Subject: Folding heavy-lift drone for our fire stations

We buy equipment for a regional fire service and are preparing a tender for an electric heavy-lift hexacopter with folding arms. Crews will use it to bring extinguishing loads to places that a vehicle can't reach. We need 200 aircraft a year. Every figure below will be checked at acceptance.

The payload is 20 kg. Our payload rack hangs from four M5 points on a 240 x 170 mm rectangle. With its load it reaches 450 mm below those points, and it is 350 mm wide along the 240 mm side. Our chargers are built for lithium batteries of 14 cells, 51.8 V nominal. We buy the batteries separately, up to 18 kg each, so please tell us how much room there is for one.

The aircraft travels folded in a bay 1.5 m square and 1.0 m high, with its propellers on. Two people lift it out, so it may weigh at most 26 kg without battery and payload. They unfold it by hand, in gloves and without tools. It flies from forest tracks, so the span over the turning propellers must stay under 3.5 m.

Landings are rough. It must survive touching down at 1.5 m/s, fully loaded, without bending. If one motor stops in flight, the aircraft must still come down under control.

It works in rain and drifting hose spray, between -20 and +45 °C. Our depots must be able to change a motor or its electronics without soldering.

Kind regards,
Equipment Procurement, Regional Fire Service

The designer's answer:

**Sixty-one and a half kilograms on six rotors**

I start with 20 kg allowed for the empty aircraft, but the parts as sized add up to about 23.5 kg. With 20 kg of payload and 18 kg of battery, take-off mass is 61.5 kg, or 603 N. Each rotor hovers at 100 N. I set peak thrust at 240 N a rotor, 2.4 times the weight in all, and that force at the end of an arm sizes the arm, fold and hub. A hard landing sizes the legs.

**Propeller size between the track and the van**

The span limit would allow rotors of nearly 1,090 mm on a 1,205 mm radius. Scaled up like that, the folded aircraft fills the whole 1.5 m bay. Propellers of 800 mm would need 20% more ideal hover power than 960 mm ones, since power goes with 1/diameter. I take 960 mm on a radius of 1,075 mm. Neighbouring discs clear each other by 115 mm and the span is 3,110 mm.

Ideal hover power is 757 W a rotor. With a propeller efficiency of 0.7 at 2,600 rpm (272 rad/s), the torque is 757 / 0.7 / 272 = 4.0 N m. The direct-drive motor is rated at 5 N m. At 240 N and 4,100 rpm the same sum gives 9.3 N m against a peak of 10. No reducer is needed. At 100 rpm/V, 51.8 V leaves speed in hand. Two 6001 bearings carry the shaft; a screwed retainer under the lower one passes the thrust into the base.

**Holding a blade that pulls 4.35 kN**

A blade weighs 0.12 kg with its centre about 197 mm from the shaft. At 4,100 rpm (429 rad/s) it pulls 0.12 x 0.197 x 429² = 4.35 kN. An M5 bolt alone would see about 880 MPa in bending. So each blade turns on a 10 mm stainless bush, seated 2.5 mm deep in hub and cap, which works at about 125 MPa. The bolt only clamps. An O-ring gives each blade light friction, and rotation pulls it straight.

**Arms that wrap round the hub**

Arms that fold down would take less floor. But the lamps would hang about 50 mm off the ground, and six arms would stand between the crew and the battery. I fold them sideways, 118° about a vertical pin 438 mm from the centre. The farthest point, the lamp, then lies 668 mm from the centre, a circle of 1.34 m. The price is that each folded arm crosses its neighbour's line, so the crew must fold all six together.

The arm is a 40 x 1.5 mm tube with a section modulus of 1,683 mm³. Where it leaves the hub, 240 N x 933 mm = 224 N m gives 133 MPa. Near the fold it is still 97 MPa, and rivet holes on the tension side can triple that, so the inner tube is 7075-T6. The outer tube sees at most 79 MPa outside its fitting and is 6061-T6. Carbon tubes of the same size would save about 1.3 kg. I stay with aluminium because the mass limit is met without them, and it takes rivets and key screws directly.

**A fold that gloves can lock**

The fold carries 240 N x 637 mm = 153 N m. A toggle latch pulls on one side only, while thrust and landing bend the arm in opposite directions. A union nut pulls all round. Two turned halves meet face to face, and a fluted sleeve with a Tr52 x 3 thread draws them together. With a 24 mm lever the pull is 6.4 kN. Over half the thread, less the hinge's cut, that is about 28 MPa in shear.

A spring leaf in a ratchet of 20 notches stops the sleeve unscrewing; a thumb releases it. Three turns free the thread, and the sleeve then slides clear, 32 mm in all. A 5 mm pin guides the swing, with enough play for the faces to close.

**Clamping the arm in the hub**

The hub is two 3 mm plates of 7075, 54 mm apart. Two saddles, 52 mm between centres, hold each arm. The outer one takes 240 x (1,075 - 85) / 52 = 4.6 kN. Shared by two M4 bolts of 8.78 mm², that is 260 MPa. Each clamp half is screwed to its own plate and bolted into the other half, so an arm stays clamped with the upper plate off.

**Legs as the landing spring**

Stiff struts would pass the shock to the battery. I use four 20 x 3 mm legs of 7075, leaning out 21.5°, on tubular skids with rubber caps. Each carries 150 N standing. Below the tray clamp the lever is 207 mm, so 31 N m on 597 mm³ gives 52 MPa. At 500 MPa the leg yields under 9.6 times the weight.

With the rotors idling, a landing at 1.5 m/s brings 69 J of impact, and the weight adds 24 J over 40 mm, 93 J in all. I estimate that legs with a 2 mm wall would take 78 to 88 J and bend. A 3 mm wall is 29% stiffer and yields after the same travel, so it takes 100 to 113 J. That is a sink speed of 1.8 to 1.9 m/s, if the rotors still carry the weight at touchdown.

The idling landing loads the legs with about nine times the weight, 1,350 N each. From a tee to the middle of a skid's cap is 147 mm, so the skid bends under 198 N m. A 1.5 mm wall would see 528 MPa; the 2 mm wall sees 427.

The tray ties the legs together 234 mm below the arms. Four M5 rivet nuts in its beams take the rack. At nine times their weight, rack and battery bend each beam with 76 N m. A 15 mm square tube of 6061 yields at 240 MPa; with a 1.5 mm wall it would see 245, with the 2 mm wall it sees 201. The legs leave 404 mm between them there, and 513 mm down to the floor.

A battery may be 145 mm wide and 145 mm high, which leaves about 40 mm above it for the plug. At 2.2 kg per litre, an 18 kg pack is then about 390 mm long and overhangs the 186 mm tray by about 100 mm at each end.

**Leads through a joint that swings**

Power and signal leads run inside the tubes in a braided sleeve. At the fold they bend 16 mm from the pin and need 33 mm of slack, which lies in waves in the tubes. Acetal liners with rounded mouths keep them off the metal. Each liner has a bead that snaps into a groove, so it stays put when it shrinks in the cold.

Single-pole plugs pass boot and fold one after the other. Three more plugs join the motor to its controller, and a small one behind the lamp takes its thin pair. I buy motor parts, blades, controllers, avionics, bearings and plugs.

**Processes for 200 aircraft**

- Root and pod clamps, 2,400 and 1,200 a year, are sawn from extrusions and milled, so their sections are constant along the arm.
- Fold halves, sleeves, motor bases and bells are turned, then milled.
- Plates and the arms' foam seals are cut flat.
- Skid tees and lenses are moulded, with draft. The canopy is vacuum-formed with 3° of draft.

**Building and servicing**

The lower plate gets its leg sockets, distribution board and lower clamp halves first. Each arm is built complete with its drive, laid in, bolted and plugged in. Walls and upper plate follow, then legs, tray, avionics and antenna. The motors are tested before canopy and propellers go on. Four screws release a balanced propeller as a unit.

**Check against the brief**

- Payload 20 kg and 51.8 V: met by calculation, with 4.0 N m in hover against the motor's rated 5. Hover takes about 150 A, an estimate to be tested.
- Battery: 18 kg fits in the 145 x 145 x 390 mm worked out above, with its ends overhanging the tray.
- Rack: met when standing, with four M5 points on 240 x 170 mm, 404 mm of width for 350 and 513 mm of height for 450. A landing at the legs' limit takes roughly 40 mm of that height, which leaves little, about 23 mm; to be tested.
- Folded size: met, 1.34 m across for 1.5 m and 901 mm high for 1,000. No clip holds the folded arms; the crew straps them, with a strap that isn't in the model yet.
- Empty mass: met at about 23.5 kg of the 26 allowed, by adding up parts, 3.5 kg over my allowance. The arm fuses still come on top; to be weighed.
- Span: met, 2 x (1,075 + 480) = 3,110 mm against 3,500.
- Unfolding in gloves: no tools are needed; gloves to be tested. Hand torque of 5 N m gives only about 5 / (0.2 x 0.05) = 500 N of preload, so the thread works under every change of load. Its fatigue must be worked out before release, and its wear needs testing.
- Landing at 1.5 m/s: not shown yet. With the rotors idling it is 93 J against an estimated 100 to 113 J, too thin a margin for an estimate. The legs' travel and stress must be worked out before release, and their wall thickened if they fall short. A drop test must then confirm it, also with one skid touching first. At 2 m/s and full load the legs would bend.
- One motor stopped: to be tested. With the opposite rotor throttled back, four carry 150 N each of their 240, but heading control may be lost. Each motor then gives about 1.5 x 4.0 = 6 N m, over its rated 5, so how long it can do so without overheating must be worked out. The flight controller has to let the aircraft turn, but keep it level down to the ground; the model doesn't show that setting yet.
- Rain and spray: to be tested. Motors and controllers drain, and the boards are lacquered. The canopy leaves 7 mm round each arm, so a seal of foam rubber on the tube fills the gap; on one arm it has a slit hole for the antenna's lead. That keeps splashes out, but doesn't make the hub watertight.
- Temperature: to be tested. The heat of motors and closed-in controllers at +45 °C must be worked out first; at -20 °C the seals and blade pivots need trying.
- Changing a drive without soldering: met. The motor's phase leads have plugs. The controller's power leads unplug at the hub, its signal lead at the flight controller, and the lamp's thin pair unplugs behind the lamp.

Three more weak spots remain. I estimate blade flutter from 4,700 rpm, not far above the 4,100 rpm peak. On a full battery, 14 x 4.2 = 58.8 V, an unloaded rotor could reach 5,880 rpm, so I set the controllers to cap it at 4,100, and a spin test must confirm the margin. No arm has its own fuse; its controller limits the current. A chafed lead shorts ahead of it and can burn, so each arm needs a fuse at the distribution board that can be changed without soldering, its rating and room to be worked out. Only the different pin sizes of the battery plug guard against reversed polarity, so the buyer must confirm batteries with the matching plug, and protection against a miswired one has to be worked out.

**No take-off on unfused arms**

The model that follows has no arm fuses yet. They hold up its release, because a burning lead could hurt the crew. So do the sums still to be done on the legs' landing and the fold thread's fatigue.

design.py (build123d, millimetres) builds the pieces and their assembly, and ends with product, the parts list, where each made piece names the folder of its shop programs. Its other words: bodies: what moves as one, the first standing still; joins: how the copies of a body hold; joints: a tree, each at 0 in the pose drawn; stops: copies that meet at the end of a range; cables: drawn only; order: each copy with the way it comes from, and how far; show: about six seconds of the product at work; limbs: a latch, tab or flap that bends as part of its piece; carries: the load of its use; yearly: how many are made in a year; spec: the ratings, loads, sizes and flows of such a product; drives: what moves each axis; tools: tool points with their payload; balances: it walks, flies, swims or balances. Part 1 of 3:

FILE: design.py
"""Heavy-lift folding hexacopter: hub, six folding arms with drive pods, tray and skid gear."""
import functools
from math import cos, radians, sin, tan

from build123d import *


# ---- Layout. Heights are measured from the plane of the arms.
HEIGHT, ROTOR_R, FOLD_R = 765, 1075, 438
ARMS = range(6)
ARM_STEP = 60
ROTOR_ANGLES = (94, 144, 25, 96, 143, 34)
TUBE_D, TUBE_WALL = 40, 1.5

# ---- Threads and holes
PITCH = {3: 0.5, 4: 0.7, 5: 0.8}
CLEAR = {3: 3.4, 4: 4.5, 5: 5.5}
DRILL_POINT = 118
KEY_D = 4  # screws whose tips stand in a hole of the tube and keep it from twisting

# ---- Canopy
RIM_Z, CANOPY_WALL, CANOPY_DRAFT, CANOPY_EDGE, CAMBER = -29.5, 2, 3, 9, 4
CANOPY_X, CANOPY_Y = 158, 170
CANOPY_CORNERS = ((CANOPY_X, 56, 30), (104, 150, 36), (28, CANOPY_Y, 120))  # x, y, radius
CANOPY_ROWS = (  # y, height of the shoulders, height of the hood, half width of the hood's top and of its foot
    (-180, 25, 19, 40, 105), (-150, 37, 37, 44, 108), (-120, 42, 52, 48, 112), (-90, 44, 64, 50, 114), (-60, 45, 74, 52, 114),
    (-30, 47, 82, 52, 112), (0, 49, 87, 52, 109), (30, 52, 89, 52, 106), (60, 54, 88, 52, 103), (90, 55, 82, 51, 100),
    (120, 54, 72, 49, 98), (150, 50, 58, 46, 96), (180, 41, 41, 42, 95))
NOTCH_R = 27
SEAL_LENGTH, SEAL_SQUEEZE, SEAL_RS = 20, 0.5, (156, 171.5, 171.5)  # foam between notch and tube; the skirt stands farther out on four of the arms
SEAL_LEAD_Z, SEAL_LEAD_D, SEAL_SLIT = 24.2, 3.2, 0.4  # the antenna's lead passes one seal
LUG_W, LUG_DEPTH, LUG_H, LUG_FOOT, LUG_PITCH, SIDE_LUG_Y = 20, 13, 10, 8, 13, 38
GASKET, GASKET_FREE = 2.25, 3  # foam tape that keeps the skirt from drumming and splashes out; the hub is not sealed

# ---- Hub
PLATE_T, PLATE_Z = 3, 27
TOP_PLATE_R, TOP_PLATE_SIDE, OPENING = 145, 31, 68  # the distribution board lifts out through the opening
ROOT_STATIONS, ROOT_W, ROOT_T, ROOT_GAP, ROOT_BOLT_Y = (85, 137), 58, 10, 1, 24.5
ROOT_FROM, ROOT_TO = ROOT_STATIONS[0] - ROOT_T / 2, ROOT_STATIONS[1] + ROOT_T / 2
ROOT_WEB, ROOT_RELIEF, ROOT_CORNER = 2.5, 3, 5.2  # webs carry the arm's shear from saddle to saddle
ROOT_THREAD, ROOT_BACK_THREAD = 12, 9  # for the other half's bolts, and for the screws of a half's own plate
ROOT_KEY_R = ROOT_STATIONS[0]  # the tube is keyed at its inner end, where it carries no bending
ACCESS_W = 9  # slots in the upper plate, over the leg sockets' screws
WALL_R, WALL_T, WALL_LENGTH, WALL_PLAY, TAB, TAB_PITCH, TAB_LEAD = 133, 2, 84, 0.4, 16, 44, 1
WALL_WINDOW, SHELF_WINDOW, SHELF_WINDOW_X = (66, 36), (20, 60), 57
SPACER_R, SPACER_D, SPACER_THREAD = 105, 8, 9
POST_D, POST_H = 7, 17
BOARD_R, BOARD_T, BOARD_POST_R, BOARD_CORNER = 60, 3.2, 61, 6
BOARD_Z = POST_H - PLATE_Z
SOCKET_SIZE, SOCKET_R, SOCKET_LEG_R, SOCKET_LEG_Y, SOCKET_LEG_D = (20, 26, 12), 48, 42, 6.5, 4
PLUG_LENGTH, PLUG_PIN, PLUG_SLEEVE, PLUS_D, MINUS_D = 16, 10, 1.5, 7, 8  # one plug a pole, keyed by its size; they pass boot and fold in turn
INLET_SIZE, INLET_FLANGE, INLET_SCREW_X, INLET_PIN_X = (34, 16), 5, 23, 8  # anti-spark battery inlet
INLET_PINS = (11, 10)  # minus and plus, keyed by their size: the battery's plug and the board each fit one way only
SHELF_SIZE, SHELF_T, SHELF_POST = (156, 96), 1.5, (73, 42)
SHELF_Z = PLATE_Z + PLATE_T + POST_H
CONTROLLER_SIZE, CONTROLLER_PAD_T = (84, 48, 18), 3
MODULE_SIZE, MODULE_X = (30, 40, 10), 106
ROD_AT, ROD_D, ROD_LENGTH, GROMMET_D, SMA_D = (113, -45), 7, 126, 10, 6.35  # SMA bulkhead, 1/4-36

# ---- Satellite antenna
MAST_ARM, MAST_R, MAST_D, MAST_BORE, MAST_Z, MAST_LENGTH = 4, 203, 7, 5, 38, 64
MAST_CLAMP_W, MAST_BOSS, MAST_BOSS_Z, MAST_WINDOW = 14, 12, 50, (6, 14)
SEAT_Z, SEAT_H, SEAT_D, SEAT_NECK = 92, 16, 36, 12
PUCK_D, PUCK_H = 80, 13

# ---- Fold; x runs outward from the plane in which the halves meet
FOLD_RANGE = 118
HALF_D, HALF_BORE, FIXED_END, MOVING_END, FIXED_SEAT, MOVING_SEAT = 44, TUBE_D + 0.3, -66, 80, -20, 30  # epoxy fills the gap round a tube of 40 +-0.15
LOCK_D, LOCK_PITCH, LOCK_FROM, LOCK_TO, NOSE_D = 52, 3, -11, -2, 48  # Tr52 x 3
LOCK_DEPTH, LOCK_TIP, LOCK_FLANK, LOCK_RELIEF = 1.75, 1.2, 15, 2.5  # the groove of both threads
FLANGE_D, FLANGE_END, LEAD_BORE, RELIEF_BORE, RELIEF_FROM = 48.8, 24, 20, 38, 15
WEB_HOLE_R, WEB_HOLE_D = 15, 7.5  # five holes lighten each half
GUIDE_BORE, GUIDE_LENGTH, GUIDE_PRESS, GUIDE_MOUTH, GUIDE_SUNK = 17, 21, 0.08, 1, 0.3  # plastic liners keep the loom off the hinge's edges
BEAD_D, BEAD_FROM, BEAD_LAND, BEAD_RAMP = 20.6, 1.2, 0.6, 20  # a bead behind a liner's mouth snaps into its half, and holds it in the cold
BEAD_GROOVE_D, BEAD_GROOVE_FROM, BEAD_GROOVE_TO = 20.7, 1.3, 3  # from the half's face
PIN_Y, PIN_D, PIN_LENGTH, KNUCKLE, TONGUE, FORK_GAP = 16, 5, 28, 5, 16, 16.2  # hinge
FORK_HOLE, PIN_PRESS, TONGUE_HOLE = PIN_D, 0.01, PIN_D + 0.15  # H7 on m6 in the fork; the tongue's play lets the sleeve draw the faces together
PIN_FOOT, PIN_VENT = -13, 2.5  # the pin stands on a step in the lower cheek, over a hole to drive it out by
FORK_DEPTH, TONGUE_DEPTH, RECESS_R = 14.5, 8.3, KNUCKLE + 0.3
RING_X, RING_CORD, RING_GROOVE_D, RING_GROOVE_W = 27.5, 1.5, 46.5, 2  # an O-ring in the sleeve's lip rides on the plain shank
SLIT, SLIT_LENGTH = 2, 18
SLEEVE_D, SLEEVE_END, SLEEVE_BORE, SLEEVE_LIP, SLEEVE_CHAMFER, SLEEVE_TRAVEL = 58, 30, 49, 44.2, 2, 32
FLUTES, FLUTE_D, FLUTE_DEPTH, FLUTE_FROM = 12, 10, 1.5, -9
SKIRT_FROM, SKIRT_BORE, SKIRT_EDGE = -17, 52.8, 0.4  # the sleeve's skirt has a ratchet inside
NOTCHES, NOTCH_FLOOR, NOTCH_CORNER, NOTCH_HOOK, NOTCH_RAMP = 20, 27.7, 0.75, 10, 33
COLLAR_W, COLLAR_WALL, EAR_W, EAR_DROP, EAR_SCREW_DROP, EAR_FILLET = 18, 2.5, 16, 11, 6.5, 3.2
COLLAR_X = (FIXED_END + COLLAR_W / 2, MOVING_END - COLLAR_W / 2)
CATCH_T, CATCH_FOOT, CATCH_FINGER, CATCH_BEND, CATCH_RIVETS, CATCH_HOLE, CATCH_GRIP = 0.4, 10, 4, 2, (-43, -36.5), 3.1, 4.1
CATCH_START, CATCH_KNEE, CATCH_NECK, CATCH_HEEL, CATCH_TIP, CATCH_LEAD = -47.5, -32.5, -18, -15, 4, 45
CATCH_ROOT, CATCH_PRESS = -33.5, 6  # a thumb on its back presses the finger out of the ratchet by so many degrees, until its tip meets the shank
INNER_LENGTH = FOLD_R + FIXED_SEAT - ROOT_FROM

# ---- Pod; x runs outward from the rotor's axis
TUBE_END = 40
OUTER_FROM = FOLD_R + MOVING_SEAT
OUTER_LENGTH = ROTOR_R + TUBE_END - OUTER_FROM
POD_FROM, POD_TO, POD_D, PAD_W, PAD_Z, KEEL_Z = -58, 52, 46, 36, 25, -33
POD_SCREWS, POD_SCREW_Z, POD_SLOTS, POD_SLOT = (-45, -13, 19), -28, (-32, 22), (26, 8)
POD_LUG, POD_LUG_ROOT, POD_LUG_FILLET = 14, -22.5, 5  # each screw has a lug of its own
PAD_WINDOWS, PAD_WINDOW, PAD_CORNER = (-27, 14), (28, 28), 5.2
POD_HOLES, POD_HOLE_D, POD_KEY_X, LENS_SCREW_X, CASE_THREAD = (-15, 3), 3, -6, 46.5, 6.5
CASE_FROM, CASE_TO, CASE_W, CASE_TOP, CASE_CORNER, CASE_WALL, CASE_FLOOR = -97, 46, 64, 46, 6, 2, 2.5
CHIN_X, CHIN_ANGLE, LEDGE_Z, CASE_BOSS, POCKET_CORNER = -62, 12, 34, 13, 4.5
CASE_SCREWS = [(x, y) for x in (-48, 33) for y in (-13.5, 13.5)]
CASE_DRAINS, CASE_DRAIN_D = [(x, y) for x in (-54, 26) for y in (-25, 25)], 5  # in the well's corners, so that no water rises to the phase plugs
POWER_D, LOOM_D = 5, 12  # 10 AWG silicone leads, and the braided sleeve round an arm's leads
LID_T, LID_INSET = 4, 5
LID_Z = CASE_TOP + LID_T
LID_SCREWS = [(CASE_FROM + LID_INSET, side * (CASE_W / 2 - LID_INSET)) for side in (-1, 1)]
LID_BOLTS = [(CASE_TO - LID_INSET, side * (CASE_W / 2 - LID_INSET)) for side in (-1, 1)]
ESC_SCREWS, ESC_PLATE_T = [(-20, -25), (-20, 25)], 2
ESC_WINDOW_X, ESC_WINDOW = -36, (26, 18)  # the phase leads pass the controller, and plug in under it
PHASE_X, PHASE_YS, PHASE_Z, PHASE_PIN, PHASE_BODY = -2, (-7, 0, 7), -12.5, (5, 8), (6.5, 12)  # bullet plugs
BOOT_X, BOOT_D, BOOT_NECK, BOOT_BORE = -76, 26, 20, 17
BOOT_SQUEEZE = 1  # its saddle is squeezed by an eighth, and its necks by a twentieth
LENS_FACETS, LENS_ROWS = 12, ((0, 21.8), (6, 21.4), (15, 18.2), (21, 10.5))  # height, radius
LENS_ROOM = ((17.8, -11), (17.6, 0), (17.4, 6), (14.8, 14), (8, 18.5))  # radius, height
LENS_TAB, LENS_TAB_W, LENS_TAB_H, LENS_WALL, LENS_PLAY, LENS_HOLE = 40, 22, 9, 2, 0.4, 3.1
LIGHT_D, LIGHT_T, LIGHT_Z, LIGHT_SCREW_Y, LIGHT_BOSS = 32, 1.6, 5, 11, 5
LAMP_SOCKET, LAMP_PLUG = (8, 4, 6), (4, 5, 6, 8)  # outside, bore and length; pin and its reach, body and its length

# ---- Motor
FOOT_D, DISH_D, DISH_Z, DISH_T, DISH_HOLE_R, DISH_VENT, PHASE_LEAD_R = 58, 102, 58, 2.5, 40, 14, 3.3  # one vent takes the phase grommet
FOOT_SCREW_R, FOOT_THREAD, FOOT_HOLE_D = 21, 9, 7.5
PHASE_GROMMET_D, PHASE_SQUEEZE = DISH_VENT + 0.1, 1  # its necks are pressed into dish and lid, which squeeze its flange by a ninth
OUTLETS, OUTLET_W, OUTLET_H = 4, 8, 2  # channels under the foot lead the moat's drains out over the lid
STATOR_D, STATOR_BORE, STATOR_Z, STATOR_H, SLOTS, MAGNETS = 96, 56, 65, 20, 36, 42
STATOR_SHOULDER, POST_TOP, MOTOR_POST_D, POST_BORE, MOAT_D, MOAT_Z = 60, 91, 34, 24, 51, 62
BEARING_BORE, BEARING_D, BEARING_W, LOWER_BEARING_Z = 12, 28, 8, 60  # 6001
UPPER_BEARING_Z, BEARING_SEAT = POST_TOP - BEARING_W, BEARING_D - 0.02  # N7
SLIDING_SEAT, WAVE_SPRING = BEARING_D + 0.01, (27.6, 23, 2)  # G6: the lower bearing locates, the upper floats on a spring of 65 N
UPPER_SEAT_Z = UPPER_BEARING_Z - WAVE_SPRING[2]
WAIST_BORE, WAIST_Z, WAIST_H = 16.6, 75, 1.5  # a waist between the seats keeps the spacer in line until the shaft comes
MOTOR_D, RING_BORE, RING_Z, RING_TOP, RING_PRESS = 110, 104, 65, 89, 0.07  # shrunk on the bell's spigot, which grips harder as it warms
BELL_RIM_Z, BELL_TOP, BELL_TOP_D, BELL_BORE, BELL_EAVE, BELL_CEILING, BELL_CEILING_D = 96, 106, 38, 100, 94, 98, 62
BELL_KNEE = (27, 101.5)  # radius and height at which the cone flattens
VENTS, VENT_D, VENT_R, VENT_Z = 15, 18, 57.5, 90
SHAFT_HEAD, SHAFT_HEAD_H, SHAFT_PRESS, SHAFT_THREAD, SHAFT_FLOAT, RETAINER_T = 16, 3, 0.03, 11, 0.6, 5  # the shaft ends short of the retainer, which clamps the inner rings

# ---- Propeller
PROP_R, PIVOT_X, HUB_T, HUB_W, HUB_MIDDLE, HUB_SCREW_R = 480, 39, 5, 30, 38, 14
STOP_FROM, STOP_TO, STOP_W = 17, 23.8, 26
BLADE_ROOT, WASHER_T, WASHER_D, BUSH_D, BUSH_PLAY = 10, 0.5, 26, 10, 0.2
BUSH_SEAT, BUSH_FIT = 2.5, 0.02  # the bush stands in H7 seats of hub and cap, and takes the blade's pull; its bolt only clamps
CORD, CORD_SEAT_D, CORD_SEAT = 2, 15.5, 1.4  # an O-ring in the cap, squeezed by a fifth, gives the pivot its friction
JAW = BLADE_ROOT + 2 * WASHER_T + BUSH_PLAY
CAP_T, CAP_WAIST, RIB_H, RIB_W, CAP_BOSS, CAP_SCALLOP = 3, 24, 3, 12, 16, 7.5  # the hub's screws pass the scallops
BLADE_Z, CAP_Z = BELL_TOP + HUB_T + WASHER_T + BLADE_ROOT / 2, BELL_TOP + HUB_T + JAW
BLADE_ROWS = (  # distance from the pivot, leading edge, trailing edge, pitch angle, thickness, camber, height, thickness of the edges
    (6, 12, -12, 0, 9.6, 0, 0, 9), (16, 14.8, -14.8, 0, 9.6, 0, 0, 8.6), (30, 16, -17, 5, 9.4, 0.3, 0, 6), (48, 18, -22, 12, 8.6, 1, -0.8, 3),
    (70, 22, -31, 16.5, 7.6, 1.6, -2.2, 1.2), (95, 27, -41, 17.5, 6.8, 2.2, -3.8, 0.7), (120, 31, -47, 17, 6.5, 2.4, -4.8, 0.6),
    (148, 31, -43, 15, 6.4, 2.2, -5.3, 0.6), (180, 30, -37, 13.5, 6.3, 1.9, -5.8, 0.6), (220, 28, -31, 11.5, 6, 1.6, -6.2, 0.6),
    (265, 25, -27, 9.5, 5.4, 1.3, -6.5, 0.6), (310, 22, -23, 8.5, 4.6, 1.1, -6.5, 0.6), (355, 19, -20, 7.5, 3.4, 0.9, -6.5, 0.6),
    (395, 15, -17, 6.5, 2.4, 0.7, -6.5, 0.6), (423, 11, -15, 6, 1.8, 0.5, -6.5, 0.6), (PROP_R - PIVOT_X, 0, -13, 5.5, 1.4, 0.2, -6.5, 0.6))
AEROFOIL = ((0, 0), (0.04, 0.55), (0.13, 0.9), (0.3, 1), (0.5, 0.8), (0.7, 0.5), (0.87, 0.22), (1, 0))  # share of the chord, and of the thickness

# ---- Landing gear and tray
LEG_D, LEG_WALL, LEG_X, LEG_Y, LEG_LEAN, LEG_FROM, LEG_LENGTH = 20, 3, 126, 85, 21.5, 15, 746
SKID_WALL = 2  # legs and skids are the landing spring
UNDERSIDE, TUBE_PLAY = -PLATE_Z - PLATE_T, 0.2
SOCKET_W, SOCKET_CORNER, SOCKET_WAIST, SOCKET_END, SOCKET_BOLT, SOCKET_FLANGE, SOCKET_HEEL = 26, 9, 32, 58, 45, 8, -42
SOCKET_SCREWS, SOCKET_THREAD = [(x, side * y) for x, y in ((-35, 5), (-4, 7.5)) for side in (-1, 1)], 8  # clear of the root clamps
SKID_CAP_D, SKID_CAP_BORE, SKID_CAP_LENGTH, SKID_CAP_END, SKID_LENGTH, SKID_RIBS = 34, 19.2, 75, 6, 580, (12, 24, 36)
SKID_Z = SKID_CAP_D / 2 - HEIGHT
LEG_RUN = (UNDERSIDE - SKID_Z) / cos(radians(LEG_LEAN))
TEE_D, TEE_LENGTH, TEE_STEM, TEE_GAP, TEE_BOSS, TEE_BOSS_H, TEE_WEB = 26, 52, 48, 0.6, 9, 14, 2.5
TEE_BOLTS = ((-17, 0), (17, 0), (0, 36))
CLAMP_AT, CLAMP_H, CLAMP_EAR, CLAMP_EAR_W, CLAMP_BOLT_X, CLAMP_BOLT_Z = 193, 28, 21, 11, 17, 7
RAIL_D, RAIL_WALL, RAIL_X, RAIL_Z, RAIL_BOSS = 16, 1, 171, -216, 22
RAIL_LENGTH = 2 * LEG_Y + SOCKET_W
TRAY_SIZE, TRAY_T, TRAY_Z, STRAP_SLOT, STRAP_AT = (360, 186), 1.5, -234, (24, 7), (79, 50)
BEAM, BEAM_WALL, BEAM_LENGTH, BEAM_ACCESS = 15, 2, 368, 8.5
MAT_SIZE, MAT_T, STRIP_W, STRIP_T, STRIP_Y = (136, 130), 2, 20, 6, STRAP_AT[1]
STRAP_W, STRAP_T, BUCKLE = 20, 1.2, (32, 26, 10)
PAYLOAD_X, PAYLOAD_NUT_D, PAYLOAD_NUT_H = 120, 7, 9  # four M5 rivet nuts under the beams take a payload's rack

UP = (Align.CENTER, Align.CENTER, Align.MIN)
DOWN = (Align.CENTER, Align.CENTER, Align.MAX)
SIDES = (-1, 1)
X_UP, Y_UP, FLIP = Rot(0, 90, 0), Rot(-90, 0, 0), Rot(180, 0, 0)  # turn +z to +x, to +y and to -z


# ======== Shared features
def polar(r, angle, across=0):
    a = radians(angle)
    return r * cos(a) - across * sin(a), r * sin(a) + across * cos(a)


def circle_of(r, count, first=0):
    return [polar(r, first + 360 * i / count) for i in range(count)]


def corners(x, y):
    return [(i * x, j * y) for i in SIDES for j in SIDES]


def drilled(places, d, depth=None):
    with Locations(*places):
        Hole(d / 2, depth)


def tapped(places, d, depth):
    """A blind thread, with its core hole two pitches deeper."""
    drilled(places, d, depth)
    drilled(places, d - PITCH[d], depth + 2 * PITCH[d])


def outline(points, plane=Plane.XY):
    """A closed outline; a third figure rounds that corner."""
    with BuildSketch(plane) as sketch:
        Polygon(*[p[:2] for p in points], align=None)
        for p in points:
            if len(p) > 2:
                fillet(sketch.vertices().sort_by_distance(p[:2])[0], p[2])
    return sketch.sketch


def turned(profile):
    """Revolves (radius, z) about z."""
    revolve(outline(profile, Plane.XZ), Axis.Z)


def turned_along_x(profile):
    """Revolves (x, radius) about x."""
    revolve(outline(profile), Axis.X)


def bush(d, bore, length, edge=0.3):
    with BuildPart() as part:
        Cylinder(d / 2, length, align=UP)
        chamfer(part.edges().filter_by(GeomType.CIRCLE), edge)
        Hole(bore / 2)
    return part.part


def tube(d, wall, length):
    with BuildSketch(Plane.YZ) as ring:
        Circle(d / 2)
        Circle(d / 2 - wall, mode=Mode.SUBTRACT)
    return ring.sketch, length


def slab(size, thickness, corner=3):
    with BuildPart() as part:
        with BuildSketch():
            RectangleRounded(*size, corner)
        extrude(amount=thickness)
    return part.part


MIDDLES = [ARM_STEP * (k + 0.5) for k in range(6)]
ROOT_BOLTS, ROOT_TAPS = ([polar(r, ARM_STEP * k, hand * side * ROOT_BOLT_Y) for k in ARMS for r, side in zip(ROOT_STATIONS, SIDES)] for hand in SIDES)
ROOT_KEYS = circle_of(ROOT_KEY_R, 6)
SPACERS = [polar(SPACER_R, a) for a in MIDDLES]
BOARD_POSTS = [polar(BOARD_POST_R, a) for a in MIDDLES]
RODS = [(side * ROD_AT[0], ROD_AT[1]) for side in SIDES]
INLET_SCREWS = [(side * INLET_SCREW_X, 0) for side in SIDES]
RIM = [Pos(0, side * CANOPY_Y) * Rot(0, 0, 90 * side) for side in SIDES]  # x points out of the skirt
RIM += [Pos(x, y) * Rot(0, 0, 0 if x > 0 else 180) for x, y in corners(CANOPY_X, SIDE_LUG_Y)]
RIM_SCREW = Pos(0, 0, RIM_Z) * Rot(0, -CANOPY_DRAFT, 0) * Pos(0, 0, LUG_H / 2 - PLATE_Z - RIM_Z) * X_UP
LUG_SCREWS = [Pos(-CANOPY_WALL - LUG_FOOT, side * LUG_PITCH / 2) for side in SIDES]
LEG_TOPS = [Rot(0, 0, turn) * Pos(LEG_X, side * LEG_Y, UNDERSIDE) for turn in (0, 180) for side in SIDES]
LEAN = Rot(0, -LEG_LEAN, 0)
FOOT_SCREWS = circle_of(FOOT_SCREW_R, 4, 45)
FOOT_HOLES = [p for side in SIDES for p in circle_of(FOOT_SCREW_R, 4, 15 * side)]
PHASE_LEADS = [polar(PHASE_LEAD_R, a) for a in (-60, 180, 60)]  # from the grommet's middle
WEB_HOLES = circle_of(WEB_HOLE_R, 8, 90)[:5]  # (y, z)
HUB_SCREWS = circle_of(HUB_SCREW_R, 4, 45)
PIVOTS = [(side * PIVOT_X, 0) for side in SIDES]


# ======== Canopy
def canopy_plan(inset=0):
    right = [(x, -y, r) for x, y, r in CANOPY_CORNERS[::-1]] + list(CANOPY_CORNERS)
    plan = outline(right + [(-x, -y, r) for x, y, r in right])
    with BuildSketch() as sketch:
        add(plan)
        if inset:
            offset(amount=-inset)
    return sketch.sketch


def canopy_roof(below):
    """Hood and shoulders as one surface, lowered along its normal by a wall."""
    def height(x, shoulder, hood, top, foot):
        t = min(max((foot - abs(x)) / (foot - top), 0), 1)
        return shoulder + (hood - shoulder) * t * t * (3 - 2 * t) - CAMBER * (x / CANOPY_X) ** 2

    def sunk(i, j):
        across = grid[i][min(j + 1, len(grid[i]) - 1)] - grid[i][max(j - 1, 0)]
        along = grid[min(i + 1, len(grid) - 1)][j] - grid[max(i - 1, 0)][j]
        return grid[i][j] - across.cross(along).normalized() * below

    grid = [[Vector(x, y, height(x, *row)) for x in range(-168, 169, 12)] for y, *row in CANOPY_ROWS]
    ribs = [[sunk(i, j) for j in range(len(row))] for i, row in enumerate(grid)]
    return Shell.make_loft([Wire([Edge.make_spline(rib, parameters=list(range(len(rib))))]) for rib in ribs]).face()


@functools.cache
def canopy_body(wall=0, below_rim=0):
    """The canopy as a solid; with a wall, the room inside it."""
    flare = below_rim * tan(radians(CANOPY_DRAFT))
    with BuildPart() as body:
        extrude(Pos(0, 0, RIM_Z - below_rim) * canopy_plan(wall - flare), 140 + below_rim, taper=CANOPY_DRAFT)
        add(Solid.extrude(canopy_roof(wall), (0, 0, 150)), mode=Mode.SUBTRACT)
        fillet(body.faces().sort_by(Axis.Z)[-1].edges(), CANOPY_EDGE - wall)
    return body.part


def make_canopy():
    with BuildPart() as canopy:
        add(canopy_body())
        add(canopy_body(CANOPY_WALL, 1), mode=Mode.SUBTRACT)
        for k in range(3):
            with BuildSketch(Plane.YZ.rotated((0, 0, ARM_STEP * k))):
                Circle(NOTCH_R)
                Rectangle(2 * NOTCH_R, 40, align=(Align.CENTER, Align.MAX))
            extrude(amount=200, both=True, mode=Mode.SUBTRACT)
        drilled([place * RIM_SCREW for place in RIM], CLEAR[3], 4)
    return canopy.part


def make_canopy_lug():
    face = -CANOPY_WALL - (-PLATE_Z - RIM_Z) * tan(radians(CANOPY_DRAFT))
    back = -CANOPY_WALL - LUG_DEPTH
    with BuildPart() as lug:
        top = face - LUG_H * tan(radians(CANOPY_DRAFT))
        extrude(outline([(back, -PLATE_Z), (face, -PLATE_Z), (top, LUG_H - PLATE_Z), (back, LUG_H - PLATE_Z)], Plane.XZ), LUG_W / 2, both=True)
        drilled([RIM_SCREW], 3, 20)
        drilled(LUG_SCREWS, 3, 40)
    return lug.part


def make_canopy_gasket():
    with BuildPart() as gasket:
        extrude(canopy_plan(CANOPY_WALL + GASKET - GASKET_FREE), PLATE_T)
        extrude(canopy_plan(CANOPY_WALL + GASKET), PLATE_T, mode=Mode.SUBTRACT)
    return gasket.part


def make_arm_seal():
    """It fills the canopy's notch round a tube, and stands on the lower plate."""
    r = NOTCH_R + SEAL_SQUEEZE
    with BuildPart() as seal:
        with BuildSketch(Plane.YZ):
            Circle(r)
            Rectangle(2 * r, r, align=(Align.CENTER, Align.MAX))
            with Locations((0, -PLATE_Z)):
                Rectangle(2 * r, r, align=(Align.CENTER, Align.MAX), mode=Mode.SUBTRACT)
            Circle(TUBE_D / 2 - SEAL_SQUEEZE, mode=Mode.SUBTRACT)
        extrude(amount=SEAL_LENGTH / 2, both=True)
    return seal.part


def make_lead_seal():
    """The seal on the antenna's arm; the lead is laid into its hole through a slit, which the canopy closes."""
    with BuildPart() as seal:
        add(make_arm_seal())
        drilled([Pos(0, 0, SEAL_LEAD_Z) * X_UP], SEAL_LEAD_D, SEAL_LENGTH)
        with Locations((0, 0, SEAL_LEAD_Z)):
            Box(2 * SEAL_LENGTH, SEAL_SLIT, 10, align=UP, mode=Mode.SUBTRACT)
    return seal.part


# ======== Hub
def hub_holes():
    """What both plates have: clamp bolts, spacer screws and slots for the walls' tabs."""
    drilled(ROOT_BOLTS + ROOT_TAPS, CLEAR[4])
    drilled(SPACERS, CLEAR[3])
    with Locations(*[Rot(0, 0, a) * Pos(WALL_R, side * TAB_PITCH / 2) for a in MIDDLES for side in SIDES]):
        Box(WALL_T + 0.3, TAB + 0.5, 4 * PLATE_T, mode=Mode.SUBTRACT)


def make_lower_plate():
    with BuildPart() as plate:
        extrude(canopy_plan(CANOPY_WALL + GASKET), PLATE_T)
        hub_holes()
        drilled(BOARD_POSTS + INLET_SCREWS + [place * screw for place in RIM for screw in LUG_SCREWS], CLEAR[3])
        drilled([top * Pos(*screw, -UNDERSIDE) for top in LEG_TOPS for screw in SOCKET_SCREWS], CLEAR[4])
        drilled(ROOT_KEYS, CLEAR[KEY_D])
        drilled(RODS, 6.5)
        with BuildSketch():
            RectangleRounded(INLET_SIZE[0] + 0.6, INLET_SIZE[1] + 0.6, 3)
        extrude(amount=PLATE_T, mode=Mode.SUBTRACT)
    return plate.part


def make_upper_plate():
    with BuildPart() as plate:
        extrude(outline([(*polar(TOP_PLATE_R, ARM_STEP * k, side * TOP_PLATE_SIDE), 6) for k in range(6) for side in SIDES]), PLATE_T)
        extrude(outline([(*p, 8) for p in circle_of(OPENING / cos(radians(30)), 6, 30)]), PLATE_T, mode=Mode.SUBTRACT)
        hub_holes()
        heel_x, heel_y = SOCKET_SCREWS[1]
        with BuildSketch():
            with Locations(*corners(LEG_X + heel_x, LEG_Y)):
                SlotCenterToCenter(2 * heel_y, ACCESS_W, rotation=90)
        extrude(amount=PLATE_T, mode=Mode.SUBTRACT)
        drilled(corners(*SHELF_POST), CLEAR[3])
        drilled(RODS, GROMMET_D)
    return plate.part


def make_side_wall():
    with BuildPart() as wall:
        with BuildSketch() as plan:
            RectangleRounded(WALL_LENGTH, 2 * PLATE_Z - WALL_PLAY, 2)
            with GridLocations(TAB_PITCH, 0, 2, 1):
                Rectangle(TAB, 2 * (PLATE_Z + PLATE_T - WALL_PLAY))
            chamfer([v for v in plan.vertices() if abs(v.Y) > PLATE_Z], TAB_LEAD)
            RectangleRounded(*WALL_WINDOW, 10, mode=Mode.SUBTRACT)
        extrude(amount=WALL_T)
    return wall.part


def root_section():
    with BuildSketch(Plane.YZ) as section:
        with Locations((0, ROOT_GAP / 2)):
            Rectangle(ROOT_W, PLATE_Z - ROOT_GAP / 2, align=(Align.CENTER, Align.MIN))
        Circle(TUBE_D / 2, mode=Mode.SUBTRACT)
    return section.sketch


def root_window():
    with BuildSketch() as window:
        with Locations((sum(ROOT_STATIONS) / 2, 0)):
            RectangleRounded(ROOT_TO - ROOT_FROM - 2 * ROOT_T, ROOT_W - 2 * ROOT_WEB, ROOT_CORNER)
    return window.sketch


def make_root_clamp():
    """The upper half as it stands on the tube, two saddles between two webs; the lower is the same piece turned over.
    Each half is screwed to its plate and bolted into the other, so an arm stays clamped while the upper plate is off."""
    with BuildPart() as clamp:
        extrude(Pos(ROOT_FROM, 0, 0) * root_section(), ROOT_TO - ROOT_FROM, dir=(1, 0, 0))
        extrude(root_window(), PLATE_Z, mode=Mode.SUBTRACT)
        with Locations((ROOT_FROM + ROOT_T, 0, PLATE_Z)):
            Box(ROOT_TO - ROOT_FROM - 2 * ROOT_T, ROOT_W, ROOT_RELIEF, align=(Align.MIN, Align.CENTER, Align.MAX), mode=Mode.SUBTRACT)
        drilled(ROOT_BOLTS[:2], CLEAR[4], 2 * PLATE_Z)
        drilled(ROOT_TAPS[:2], 4 - PITCH[4], 2 * PLATE_Z)
        drilled([(x, y, ROOT_GAP / 2) for x, y in ROOT_TAPS[:2]], 4, ROOT_THREAD)
        drilled([(x, y, PLATE_Z) for x, y in ROOT_TAPS[:2]], 4, ROOT_BACK_THREAD)
        drilled(ROOT_KEYS[:1], KEY_D, 2 * PLATE_Z)
    return clamp.part


def make_hub_spacer():
    with BuildPart() as spacer:
        Cylinder(SPACER_D / 2, 2 * PLATE_Z)
        chamfer(spacer.edges().filter_by(GeomType.CIRCLE), 0.4)
        tapped([Pos(0, 0, PLATE_Z), Pos(0, 0, -PLATE_Z) * FLIP], 3, SPACER_THREAD)
    return spacer.part


def make_post():
    return bush(POST_D, 3, POST_H)


def make_shelf():
    with BuildPart() as shelf:
        add(slab(SHELF_SIZE, SHELF_T, 6))
        with GridLocations(2 * SHELF_WINDOW_X, 0, 2, 1):
            add(slab(SHELF_WINDOW, SHELF_T, 6), mode=Mode.SUBTRACT)
        drilled(corners(*SHELF_POST), CLEAR[3])
    return shelf.part


def make_controller_pad():
    return slab(CONTROLLER_SIZE[:2], CONTROLLER_PAD_T)


def make_distribution_board():
    with BuildPart() as board:
        extrude(outline([(*p, BOARD_CORNER) for p in circle_of(BOARD_R / cos(radians(30)), 6, 30)]), BOARD_T)
        drilled(BOARD_POSTS, 3.2)
        for side, d in zip(SIDES, INLET_PINS):
            drilled([(side * INLET_PIN_X, 0)], d + 0.2)
        drilled([polar(SOCKET_LEG_R, ARM_STEP * k, side * SOCKET_LEG_Y) for k in range(6) for side in SIDES], SOCKET_LEG_D + 0.2)
    return board.part


# ======== Arm and fold
def make_inner_tube():
    with BuildPart() as arm:
        extrude(*tube(TUBE_D, TUBE_WALL, INNER_LENGTH))
        drilled([Pos(ROOT_KEY_R - ROOT_FROM, 0, -TUBE_D / 2)], KEY_D + 0.1, 4)
        drilled([Pos(FOLD_R + COLLAR_X[0] - ROOT_FROM, 0, 0) * Y_UP], 4.1, TUBE_D)
        drilled([Pos(FOLD_R + x - ROOT_FROM, 0, -TUBE_D / 2) for x in CATCH_RIVETS], CATCH_HOLE, 4)
    return arm.part


def make_outer_tube():
    with BuildPart() as arm:
        extrude(*tube(TUBE_D, TUBE_WALL, OUTER_LENGTH))
        drilled([Pos(COLLAR_X[1] - MOVING_SEAT, 0, 0) * Y_UP], 4.1, TUBE_D)
        drilled([Pos(ROTOR_R + POD_KEY_X - OUTER_FROM, 0, TUBE_D / 2)], KEY_D + 0.1, 4)
        drilled([Pos(ROTOR_R + BOOT_X - OUTER_FROM, 0, TUBE_D / 2)], BOOT_NECK, 8)
    return arm.part


def knuckle(toward):
    """Cuts a half's nose back to its face, but for the round knuckle that points toward +x or -x."""
    with BuildSketch() as waste:
        Rectangle(2 * KNUCKLE, 60, align=(Align.MIN if toward > 0 else Align.MAX, Align.CENTER))
        with Locations((0, PIN_Y)):
            Circle(KNUCKLE, mode=Mode.SUBTRACT)
    extrude(waste.sketch, 30, both=True, mode=Mode.SUBTRACT)


def tube_socket(end, rivet_x):
    """The slit that lets the collar squeeze a half, and the holes of its rivets."""
    with BuildSketch(Plane.XY.offset(-HALF_D / 2 - 1)) as slit:
        with Locations((end, 0)):
            SlotOverall(2 * SLIT_LENGTH, SLIT)
    extrude(slit.sketch, 5, mode=Mode.SUBTRACT)
    drilled([Pos(rivet_x, 0, 0) * Y_UP], 4.1, HALF_D)


def bead_groove(toward):
    """The groove for a liner's bead, behind the face of the half that lies toward +x or -x."""
    start, end, r = toward * BEAD_GROOVE_FROM, toward * BEAD_GROOVE_TO, BEAD_GROOVE_D / 2
    revolve(outline([(start, 0), (end, 0), (end, r), (start, r)]), Axis.X, mode=Mode.SUBTRACT)


def lock_thread(root, toward, start):
    """Cuts the trapezoidal groove, right-handed about x; its bottom lies at the radius root, and it opens outward (1) or inward (-1)."""
    reach = LOCK_DEPTH + 0.3
    tip, mouth = LOCK_TIP / 2, LOCK_TIP / 2 + reach * tan(radians(LOCK_FLANK))
    groove = outline([(root, -tip), (root + toward * reach, -mouth), (root + toward * reach, mouth), (root, tip)], Plane.XZ)
    turn = Solid.sweep(groove.face(), Wire([Edge.make_helix(LOCK_PITCH, LOCK_PITCH, root)]), is_frenet=True)
    for i in range(4):
        add(X_UP * Pos(0, 0, start + i * LOCK_PITCH) * turn, mode=Mode.SUBTRACT)


MALE_ROOT, FEMALE_ROOT = LOCK_D / 2 - LOCK_DEPTH, SLEEVE_BORE / 2 + LOCK_DEPTH
MALE_START, FEMALE_START = LOCK_FROM - LOCK_PITCH / 2, LOCK_FROM - LOCK_PITCH + 0.23  # drawn tight: all the backlash lies on the idle flanks
FIXED_OUTSIDE = [(FIXED_END, HALF_D / 2 - 0.4), (FIXED_END + 0.4, HALF_D / 2), (LOCK_FROM, HALF_D / 2), (LOCK_FROM, LOCK_D / 2 - 1),
                 (LOCK_FROM + 1, LOCK_D / 2), (LOCK_TO - 2, LOCK_D / 2), (LOCK_TO, NOSE_D / 2), (KNUCKLE, NOSE_D / 2)]
FIXED_INSIDE = [(FIXED_END, HALF_BORE / 2 + 0.5), (FIXED_END + 0.5, HALF_BORE / 2), (FIXED_SEAT, HALF_BORE / 2), (FIXED_SEAT, LEAD_BORE / 2 + 3),
                (FIXED_SEAT + 3, LEAD_BORE / 2), (KNUCKLE, LEAD_BORE / 2)]


def make_fixed_half():
    with BuildPart() as half:
        turned_along_x(FIXED_OUTSIDE + FIXED_INSIDE[::-1])
        bead_groove(-1)
        lock_thread(MALE_ROOT, 1, MALE_START)
        knuckle(1)
        with Locations((-FORK_DEPTH, PIN_Y + KNUCKLE, 0)):
            Box(30, 10, 60, align=(Align.MIN, Align.MIN, Align.CENTER), mode=Mode.SUBTRACT)
        with Locations((-FORK_DEPTH, 0, 0)):
            Box(30, 30, FORK_GAP, align=(Align.MIN, Align.MIN, Align.CENTER), mode=Mode.SUBTRACT)
        drilled([(0, PIN_Y, LOCK_D / 2)], FORK_HOLE, LOCK_D / 2 - PIN_FOOT)
        with Locations((0, PIN_Y, PIN_FOOT)):
            CounterSinkHole(PIN_VENT / 2, FORK_HOLE / 2, LOCK_D / 2, counter_sink_angle=DRILL_POINT)
        drilled([Pos(0, y, z) * X_UP for y, z in WEB_HOLES], WEB_HOLE_D)
        tube_socket(FIXED_END, COLLAR_X[0])
        drilled([Pos(x, 0, -HALF_D / 2) for x in CATCH_RIVETS], CATCH_HOLE, 4)
    return half.part


MOVING_OUTSIDE = [(MOVING_END, HALF_D / 2 - 0.4), (MOVING_END - 0.4, HALF_D / 2), (FLANGE_END, HALF_D / 2), (FLANGE_END, FLANGE_D / 2 - 0.3),
                  (FLANGE_END - 0.3, FLANGE_D / 2), (-KNUCKLE, FLANGE_D / 2)]
MOVING_INSIDE = [(MOVING_END, HALF_BORE / 2 + 0.5), (MOVING_END - 0.5, HALF_BORE / 2), (MOVING_SEAT, HALF_BORE / 2), (MOVING_SEAT, RELIEF_BORE / 2),
                 (RELIEF_FROM + 4, RELIEF_BORE / 2), (RELIEF_FROM - 3, LEAD_BORE / 2), (-KNUCKLE, LEAD_BORE / 2)]
FOLD_STOP = Pos(0, PIN_Y) * Rot(0, 0, 90 - FOLD_RANGE)  # the fork's flat lies square to this x when the arm is folded


def tongue_recess():
    """The room for a cheek of the fork; its straight wall is the stop."""
    with BuildSketch() as recess:
        with Locations(FOLD_STOP):
            Circle(RECESS_R)
            with Locations((KNUCKLE, 0)):
                Rectangle(20, FORK_DEPTH, align=(Align.MAX, Align.MIN))
    return recess.sketch


def make_moving_half():
    with BuildPart() as half:
        turned_along_x(MOVING_OUTSIDE + MOVING_INSIDE[::-1])
        bead_groove(1)
        knuckle(-1)
        with Locations((TONGUE_DEPTH, PIN_Y + KNUCKLE, 0)):
            Box(30, 10, 60, align=(Align.MAX, Align.MIN, Align.CENTER), mode=Mode.SUBTRACT)
        for side in SIDES:
            extrude(Pos(0, 0, side * TONGUE / 2) * tongue_recess(), 20, dir=(0, 0, side), mode=Mode.SUBTRACT)
        drilled([(0, PIN_Y)], TONGUE_HOLE)
        drilled([Pos(0, y, z) * X_UP for y, z in WEB_HOLES], WEB_HOLE_D)
        tube_socket(MOVING_END, COLLAR_X[1])
    return half.part


GUIDE_R, BEAD_CREST = (LEAD_BORE + GUIDE_PRESS) / 2, BEAD_FROM + BEAD_LAND
BEAD = [(GUIDE_R, BEAD_FROM), (BEAD_D / 2, BEAD_FROM), (BEAD_D / 2, BEAD_CREST), (GUIDE_R, BEAD_CREST + (BEAD_D / 2 - GUIDE_R) / tan(radians(BEAD_RAMP)))]


def make_lead_guide():
    """Its rounded mouth, at z = 0, looks toward the hinge."""
    with BuildPart() as guide:
        add(bush(2 * GUIDE_R, GUIDE_BORE, GUIDE_LENGTH))
        turned(BEAD)
        fillet(guide.edges().group_by(Axis.Z)[0].sort_by(SortBy.LENGTH)[0], GUIDE_MOUTH)
    return guide.part


SLEEVE_OUTSIDE = [(SKIRT_FROM, SLEEVE_D / 2 - SKIRT_EDGE), (SKIRT_FROM + SKIRT_EDGE, SLEEVE_D / 2),
                  (SLEEVE_END - SLEEVE_CHAMFER, SLEEVE_D / 2), (SLEEVE_END, SLEEVE_D / 2 - SLEEVE_CHAMFER)]
SLEEVE_INSIDE = [(SKIRT_FROM, SKIRT_BORE / 2 + SKIRT_EDGE), (SKIRT_FROM + SKIRT_EDGE, SKIRT_BORE / 2), (LOCK_FROM, SKIRT_BORE / 2), (LOCK_FROM, SLEEVE_BORE / 2 + 1),
                 (LOCK_FROM + 1, SLEEVE_BORE / 2), (FLANGE_END, SLEEVE_BORE / 2), (FLANGE_END, SLEEVE_LIP / 2), (SLEEVE_END, SLEEVE_LIP / 2)]
FLUTE_CENTRES = circle_of(SLEEVE_D / 2 - FLUTE_DEPTH + FLUTE_D / 2, FLUTES)


def notch_path(inset=0):
    """The lowest notch of the ratchet, as (y, z): a hooked wall that bars unscrewing, the floor, and a ramp. With an inset, a line so far inside it."""
    floor, half, reach = inset - NOTCH_FLOOR, CATCH_FINGER / 2, 3.6
    corner = (-half - (NOTCH_CORNER - inset) * tan(radians(45 + NOTCH_HOOK / 2)), floor)
    foot = (half - inset * tan(radians(NOTCH_RAMP / 2)), floor)
    hook, ramp = polar(reach, 90 - NOTCH_HOOK), polar(reach, NOTCH_RAMP)
    return [(corner[0] + hook[0], floor + hook[1]), corner, foot, (foot[0] + ramp[0], floor + ramp[1])]


def make_lock_sleeve():
    top, corner, *ramp = notch_path()
    notch = outline([top, (*corner, NOTCH_CORNER), *ramp])
    with BuildPart() as sleeve:
        turned_along_x(SLEEVE_OUTSIDE + SLEEVE_INSIDE[::-1])
        with BuildSketch():
            with Locations((LOCK_TO - 1, 0)):
                Rectangle(LOCK_RELIEF - LOCK_TO + 1, FEMALE_ROOT + 0.1, align=Align.MIN)  # the thread's relief
            with Locations((RING_X, 0)):
                Rectangle(RING_GROOVE_W, RING_GROOVE_D / 2, align=(Align.CENTER, Align.MIN))
        revolve(axis=Axis.X, mode=Mode.SUBTRACT)
        lock_thread(FEMALE_ROOT, -1, FEMALE_START)
        with BuildSketch(Plane.YZ.offset(SKIRT_FROM)):
            with PolarLocations(0, NOTCHES):
                add(notch)
        extrude(amount=LOCK_FROM - SKIRT_FROM, mode=Mode.SUBTRACT)
        with BuildSketch(Plane.YZ.offset(FLUTE_FROM)):
            with Locations(*FLUTE_CENTRES):
                Circle(FLUTE_D / 2)
        extrude(amount=SLEEVE_END - FLUTE_FROM, mode=Mode.SUBTRACT)
    return sleeve.part


def slit_ring(bore, d, drop, boss=None):
    """A ring about x with two ears below it, and perhaps a boss (width, height) on top; not yet slit."""
    with BuildSketch(Plane.YZ) as ring:
        Circle(d / 2)
        Rectangle(EAR_W, drop, align=(Align.CENTER, Align.MAX))
        if boss:
            Rectangle(*boss, align=(Align.CENTER, Align.MIN))
        fillet([v for v in ring.vertices() if abs(Vector(v).length - d / 2) < 0.01 and abs(v.Y) > 1], EAR_FILLET)
        fillet(ring.vertices().group_by(Axis.Y)[0], 2)
        Circle(bore / 2, mode=Mode.SUBTRACT)
    return ring.sketch


def pinch(stations, z):
    """The slit between the ears, and M4 screws across it: clear on the +y side, tapped on the other."""
    Box(300, SLIT, 50, align=DOWN, mode=Mode.SUBTRACT)
    drilled([Pos(x, 0, z) * Y_UP for x in stations], 4, EAR_W)
    drilled([Pos(x, EAR_W / 2, z) * Y_UP for x in stations], CLEAR[4], EAR_W / 2)


def make_collar():
    with BuildPart() as collar:
        extrude(slit_ring(HALF_D, HALF_D + 2 * COLLAR_WALL, HALF_D / 2 + EAR_DROP), COLLAR_W / 2, both=True)
        pinch([0], -HALF_D / 2 - EAR_SCREW_DROP)
        drilled([Y_UP], 4.1, HALF_D)
    return collar.part


def catch_path():
    """The corners of the catch's middle line, as (x, z)."""
    foot, back = -HALF_D / 2 - CATCH_T / 2, CATCH_T / 2 - NOTCH_FLOOR
    tip = polar(CATCH_TIP, CATCH_LEAD)
    return [(CATCH_START, foot), (CATCH_KNEE, foot), (CATCH_KNEE + foot - back, back), (CATCH_HEEL, back), (CATCH_HEEL + tip[0], back + tip[1])]


def catch_plan(end, neck=CATCH_NECK):
    """Foot, thumb pad and finger, from the foot's end to x = end."""
    half = [(CATCH_START, CATCH_FOOT / 2, 1.5), (neck - 1, CATCH_FOOT / 2, 1), (neck, CATCH_FINGER / 2, 0.5), (end, CATCH_FINGER / 2)]
    return outline([(x, -y, *r) for x, y, *r in half] + half[::-1])


def make_sleeve_catch():
    with BuildPart() as catch:
        with BuildSketch(Plane.XZ):
            with BuildLine():
                FilletPolyline(*catch_path(), radius=CATCH_BEND + CATCH_T / 2)
            trace(line_width=CATCH_T)
        extrude(amount=CATCH_FOOT, both=True)
        extrude(catch_plan(5), 40, both=True, mode=Mode.INTERSECT)
        drilled([(x, 0) for x in CATCH_RIVETS], CATCH_HOLE, 40)
    return catch.part


# ======== Pod
def pod_section():
    return slit_ring(TUBE_D, POD_D, -KEEL_Z, (PAD_W, PAD_Z))


def pad_windows():
    with BuildSketch() as windows:
        with Locations(*[(x, 0) for x in PAD_WINDOWS]):
            RectangleRounded(*PAD_WINDOW, PAD_CORNER)
    return windows.sketch


KEEL_GAPS = list(zip([POD_FROM - POD_LUG] + [x + POD_LUG / 2 for x in POD_SCREWS], [x - POD_LUG / 2 for x in POD_SCREWS] + [POD_TO + POD_LUG]))


def make_pod_clamp():
    with BuildPart() as clamp:
        extrude(Pos(POD_FROM, 0, 0) * pod_section(), POD_TO - POD_FROM, dir=(1, 0, 0))
        pinch(POD_SCREWS, POD_SCREW_Z)
        with BuildSketch(Plane.XZ):
            with Locations(*[(x, 0) for x in POD_SLOTS]):
                SlotOverall(*POD_SLOT, rotation=90)
            for start, end in KEEL_GAPS:
                with Locations((start, POD_LUG_ROOT)):
                    RectangleRounded(end - start, POD_D, POD_LUG_FILLET, align=(Align.MIN, Align.MAX))
        extrude(amount=POD_D, both=True, mode=Mode.SUBTRACT)
        extrude(pad_windows(), PAD_Z, mode=Mode.SUBTRACT)
        drilled([Pos(x, 0, 0) * Y_UP for x in POD_HOLES], POD_HOLE_D, POD_D)
        drilled([Pos(LENS_SCREW_X, 0, 0) * Y_UP], 3, POD_D)
        tapped([(x, y, PAD_Z) for x, y in CASE_SCREWS], 3, CASE_THREAD)
        drilled([(POD_KEY_X, 0, PAD_Z)], KEY_D, 8)
    return clamp.part


def case_plan():
    with BuildSketch() as plan:
        with Locations(((CASE_FROM + CASE_TO) / 2, 0)):
            RectangleRounded(CASE_TO - CASE_FROM, CASE_W, CASE_CORNER)
    return plan.sketch


def case_pocket(deep):
    """The room for the speed controller; its deep part ends where the chin begins."""
    x0, x1, y, r = CASE_FROM + CASE_WALL, CASE_TO - CASE_WALL, CASE_W / 2 - CASE_WALL, POCKET_CORNER
    half = [(x1, y - CASE_BOSS, r), (x1 - CASE_BOSS, y, r)] + ([(CHIN_X + 2, y, r)] if deep else [(x0 + CASE_BOSS, y, r), (x0, y - CASE_BOSS, r)])
    return outline(half + [(x, -y, r) for x, y, r in half[::-1]])


CHIN = Pos(CHIN_X, 0, PAD_Z) * Rot(0, CHIN_ANGLE, 0)  # the sloping underside of the case's inner end


def make_controller_case():
    with BuildPart() as case:
        extrude(Pos(0, 0, PAD_Z) * case_plan(), CASE_TOP - PAD_Z)
        split(bisect_by=Plane(CHIN), keep=Keep.TOP)
        extrude(Pos(0, 0, LEDGE_Z) * case_pocket(False), 20, mode=Mode.SUBTRACT)
        extrude(Pos(0, 0, PAD_Z + CASE_FLOOR) * case_pocket(True), 20, mode=Mode.SUBTRACT)
        drilled(CASE_SCREWS + LID_BOLTS, CLEAR[3], 50)
        drilled([(POD_KEY_X, 0)], CLEAR[KEY_D], 50)
        drilled([(BOOT_X, 0)], BOOT_NECK, 50)
        drilled(CASE_DRAINS, CASE_DRAIN_D, 50)
        tapped([(x, y, CASE_TOP) for x, y in LID_SCREWS], 3, 8)
    return case.part


def make_case_lid():
    with BuildPart() as lid:
        extrude(case_plan(), LID_T)
        drilled(LID_SCREWS, CLEAR[3])
        drilled(LID_BOLTS + ESC_SCREWS, 3)
        drilled([(-DISH_HOLE_R, 0)], DISH_VENT)
        with Locations(*[Pos(x, y, 0) * FLIP for x, y in FOOT_SCREWS]):
            CounterSinkHole(CLEAR[4] / 2, 4.5, counter_sink_angle=90)
    return lid.part


def make_lead_boot():
    """It sits as a saddle on the tube and under the case's chin, with a neck in each."""
    with BuildPart() as boot:
        with Locations((BOOT_X, 0, 10)):
            Cylinder(BOOT_D / 2, 30, align=UP)
        split(bisect_by=Plane(CHIN), keep=Keep.BOTTOM)
        Cylinder(TUBE_D / 2 - BOOT_SQUEEZE, 300, rotation=(0, 90, 0), mode=Mode.SUBTRACT)
        with Locations((BOOT_X, 0, 15)):
            Cylinder((BOOT_NECK + BOOT_SQUEEZE) / 2, 18, align=UP)
        drilled([(BOOT_X, 0)], BOOT_BORE, 50)
    return boot.part


def lens_outside():
    """Its axis is z, with the spigot below z = 0 and the tab along +x."""
    with BuildPart() as lens:
        for z, r in LENS_ROWS:
            with BuildSketch(Plane.XY.offset(z)):
                RegularPolygon(r, LENS_FACETS, rotation=180 / LENS_FACETS)
        loft(ruled=True)
        w = LENS_TAB_W / 2
        extrude(outline([(15, -w), (LENS_TAB, -w + 2, 5), (LENS_TAB, w - 2, 5), (15, w)]), LENS_TAB_H, taper=3)
    return lens.part

def lens_blank():
    with BuildPart() as lens:
        add(lens_outside())
        w, end = LENS_TAB_W / 2 - LENS_WALL - 0.5, LENS_TAB - LENS_WALL
        with BuildSketch():
            add(outline([(15, -w), (end, -w + 1.5, 3), (end, w - 1.5, 3), (15, w)]))
            Circle(TUBE_D / 2 + 0.4, mode=Mode.SUBTRACT)
        extrude(amount=LENS_TAB_H - LENS_WALL, taper=3, mode=Mode.SUBTRACT)
        with BuildSketch():
            Circle((TUBE_D - LENS_PLAY) / 2)
        extrude(amount=LENS_ROOM[0][1], taper=0.6)
        revolve(outline([(0, LENS_ROOM[0][1]), *LENS_ROOM, (0, LENS_ROOM[-1][1])], Plane.XZ), Axis.Z, mode=Mode.SUBTRACT)
        with Locations(*[(0, side * LIGHT_SCREW_Y, LIGHT_Z) for side in SIDES]):
            Cone(LIGHT_BOSS / 2 - 0.2, LIGHT_BOSS / 2, 13, align=UP)
        drilled([(0, side * LIGHT_SCREW_Y, LIGHT_Z) for side in SIDES], 1.8, 7)
    return lens.part


def make_lens():
    with BuildPart() as lens:
        add(lens_blank())
        drilled([Pos(0, 0, LENS_SCREW_X - POD_TO) * Y_UP], LENS_HOLE, TUBE_D)
    return lens.part


def make_light_board():
    with BuildPart() as board:
        Cylinder(LIGHT_D / 2, LIGHT_T, align=UP)
        drilled([(0, side * LIGHT_SCREW_Y) for side in SIDES], 2.2)
    return board.part


# ======== Motor
BASE_BELOW = [(FOOT_D / 2 - 0.4, LID_Z), (FOOT_D / 2, LID_Z + 0.4), (FOOT_D / 2, DISH_Z), (DISH_D / 2 - 1.5, DISH_Z), (DISH_D / 2, DISH_Z + 1.5), (DISH_D / 2, DISH_Z + DISH_T)]
BASE_ABOVE = [(MOTOR_POST_D / 2 - 0.4, POST_TOP), (MOTOR_POST_D / 2, POST_TOP - 0.4), (MOTOR_POST_D / 2, STATOR_Z + STATOR_H), (STATOR_BORE / 2 - 0.55, STATOR_Z + STATOR_H),
              (STATOR_BORE / 2 - 0.05, STATOR_Z + STATOR_H - 0.5), (STATOR_BORE / 2 - 0.05, STATOR_Z), (STATOR_SHOULDER / 2, STATOR_Z), (STATOR_SHOULDER / 2, DISH_Z + DISH_T)]
UPPER_SEAT = [(BEARING_D / 2 + 0.5, POST_TOP), (SLIDING_SEAT / 2, POST_TOP - 0.5), (SLIDING_SEAT / 2, UPPER_SEAT_Z), (POST_BORE / 2, UPPER_SEAT_Z),
              (POST_BORE / 2, WAIST_Z + WAIST_H + 1), (WAIST_BORE / 2, WAIST_Z + WAIST_H)]
LOWER_SEAT = [(BEARING_D / 2 + 0.5, LID_Z), (BEARING_SEAT / 2, LID_Z + 0.5), (BEARING_SEAT / 2, LOWER_BEARING_Z + BEARING_W),
              (POST_BORE / 2, LOWER_BEARING_Z + BEARING_W), (POST_BORE / 2, WAIST_Z), (WAIST_BORE / 2, WAIST_Z)]
DISH_VENTS = circle_of(DISH_HOLE_R, 8)


def make_motor_base():
    with BuildPart() as base:
        turned(BASE_BELOW + BASE_ABOVE[::-1] + UPPER_SEAT + LOWER_SEAT[::-1])
        with BuildSketch(Plane.XY.offset(MOAT_Z)):
            Circle(MOAT_D / 2)
            Circle(MOTOR_POST_D / 2, mode=Mode.SUBTRACT)
        extrude(amount=STATOR_Z + STATOR_H - MOAT_Z, mode=Mode.SUBTRACT)
        drilled([(x, y, DISH_Z) for x, y in DISH_VENTS], DISH_VENT, 4)
        drilled([(x, y, LID_Z) for x, y in FOOT_HOLES], FOOT_HOLE_D, STATOR_Z - LID_Z)
        with BuildSketch(Plane.XY.offset(LID_Z)):
            with PolarLocations(FOOT_D / 2, OUTLETS):
                SlotCenterToCenter(FOOT_D - 2 * FOOT_SCREW_R, OUTLET_W)
        extrude(amount=OUTLET_H, mode=Mode.SUBTRACT)
        tapped([Pos(x, y, LID_Z) * FLIP for x, y in FOOT_SCREWS], 4, FOOT_THREAD)
    return base.part


BELL_Z, SPIGOT_R = STATOR_Z + STATOR_H + 0.2, (RING_BORE + RING_PRESS) / 2
BELL_ABOVE = [(BELL_TOP_D / 2, BELL_TOP), BELL_KNEE, (MOTOR_D / 2 - 1, BELL_RIM_Z + 0.5), (MOTOR_D / 2, BELL_RIM_Z - 0.5)]
BELL_SPIGOT = [(SPIGOT_R - 0.3, BELL_Z), (SPIGOT_R, BELL_Z + 0.4), (SPIGOT_R, RING_TOP), (MOTOR_D / 2, RING_TOP)]
BELL_INSIDE = [(BELL_BORE / 2, BELL_Z), (BELL_BORE / 2, BELL_EAVE), (BELL_CEILING_D / 2, BELL_CEILING), (BEARING_BORE / 2, BELL_CEILING)]


def make_bell():
    with BuildPart() as bell:
        turned(BELL_SPIGOT + BELL_ABOVE[::-1] + [(BEARING_BORE / 2 + 0.5, BELL_TOP), (BEARING_BORE / 2, BELL_TOP - 0.5)] + BELL_INSIDE[::-1])
        with BuildSketch(Plane.XY.offset(VENT_Z)):
            with PolarLocations(VENT_R, VENTS):
                Circle(VENT_D / 2)
        extrude(amount=BELL_EAVE - VENT_Z, mode=Mode.SUBTRACT)
        drilled([(x, y, BELL_TOP) for x, y in HUB_SCREWS], 4, 12)
    return bell.part


SHAFT_FOOT = LOWER_BEARING_Z + SHAFT_FLOAT
SHAFT_PROFILE = [(BEARING_BORE / 2 - 0.5, SHAFT_FOOT), (BEARING_BORE / 2, SHAFT_FOOT + 0.5), (BEARING_BORE / 2, BELL_CEILING - 1),
                 ((BEARING_BORE + SHAFT_PRESS) / 2, BELL_CEILING), ((BEARING_BORE + SHAFT_PRESS) / 2, BELL_TOP), (SHAFT_HEAD / 2 - 0.025, BELL_TOP),
                 (SHAFT_HEAD / 2 - 0.025, BELL_TOP + SHAFT_HEAD_H - 0.5), (SHAFT_HEAD / 2 - 0.525, BELL_TOP + SHAFT_HEAD_H)]
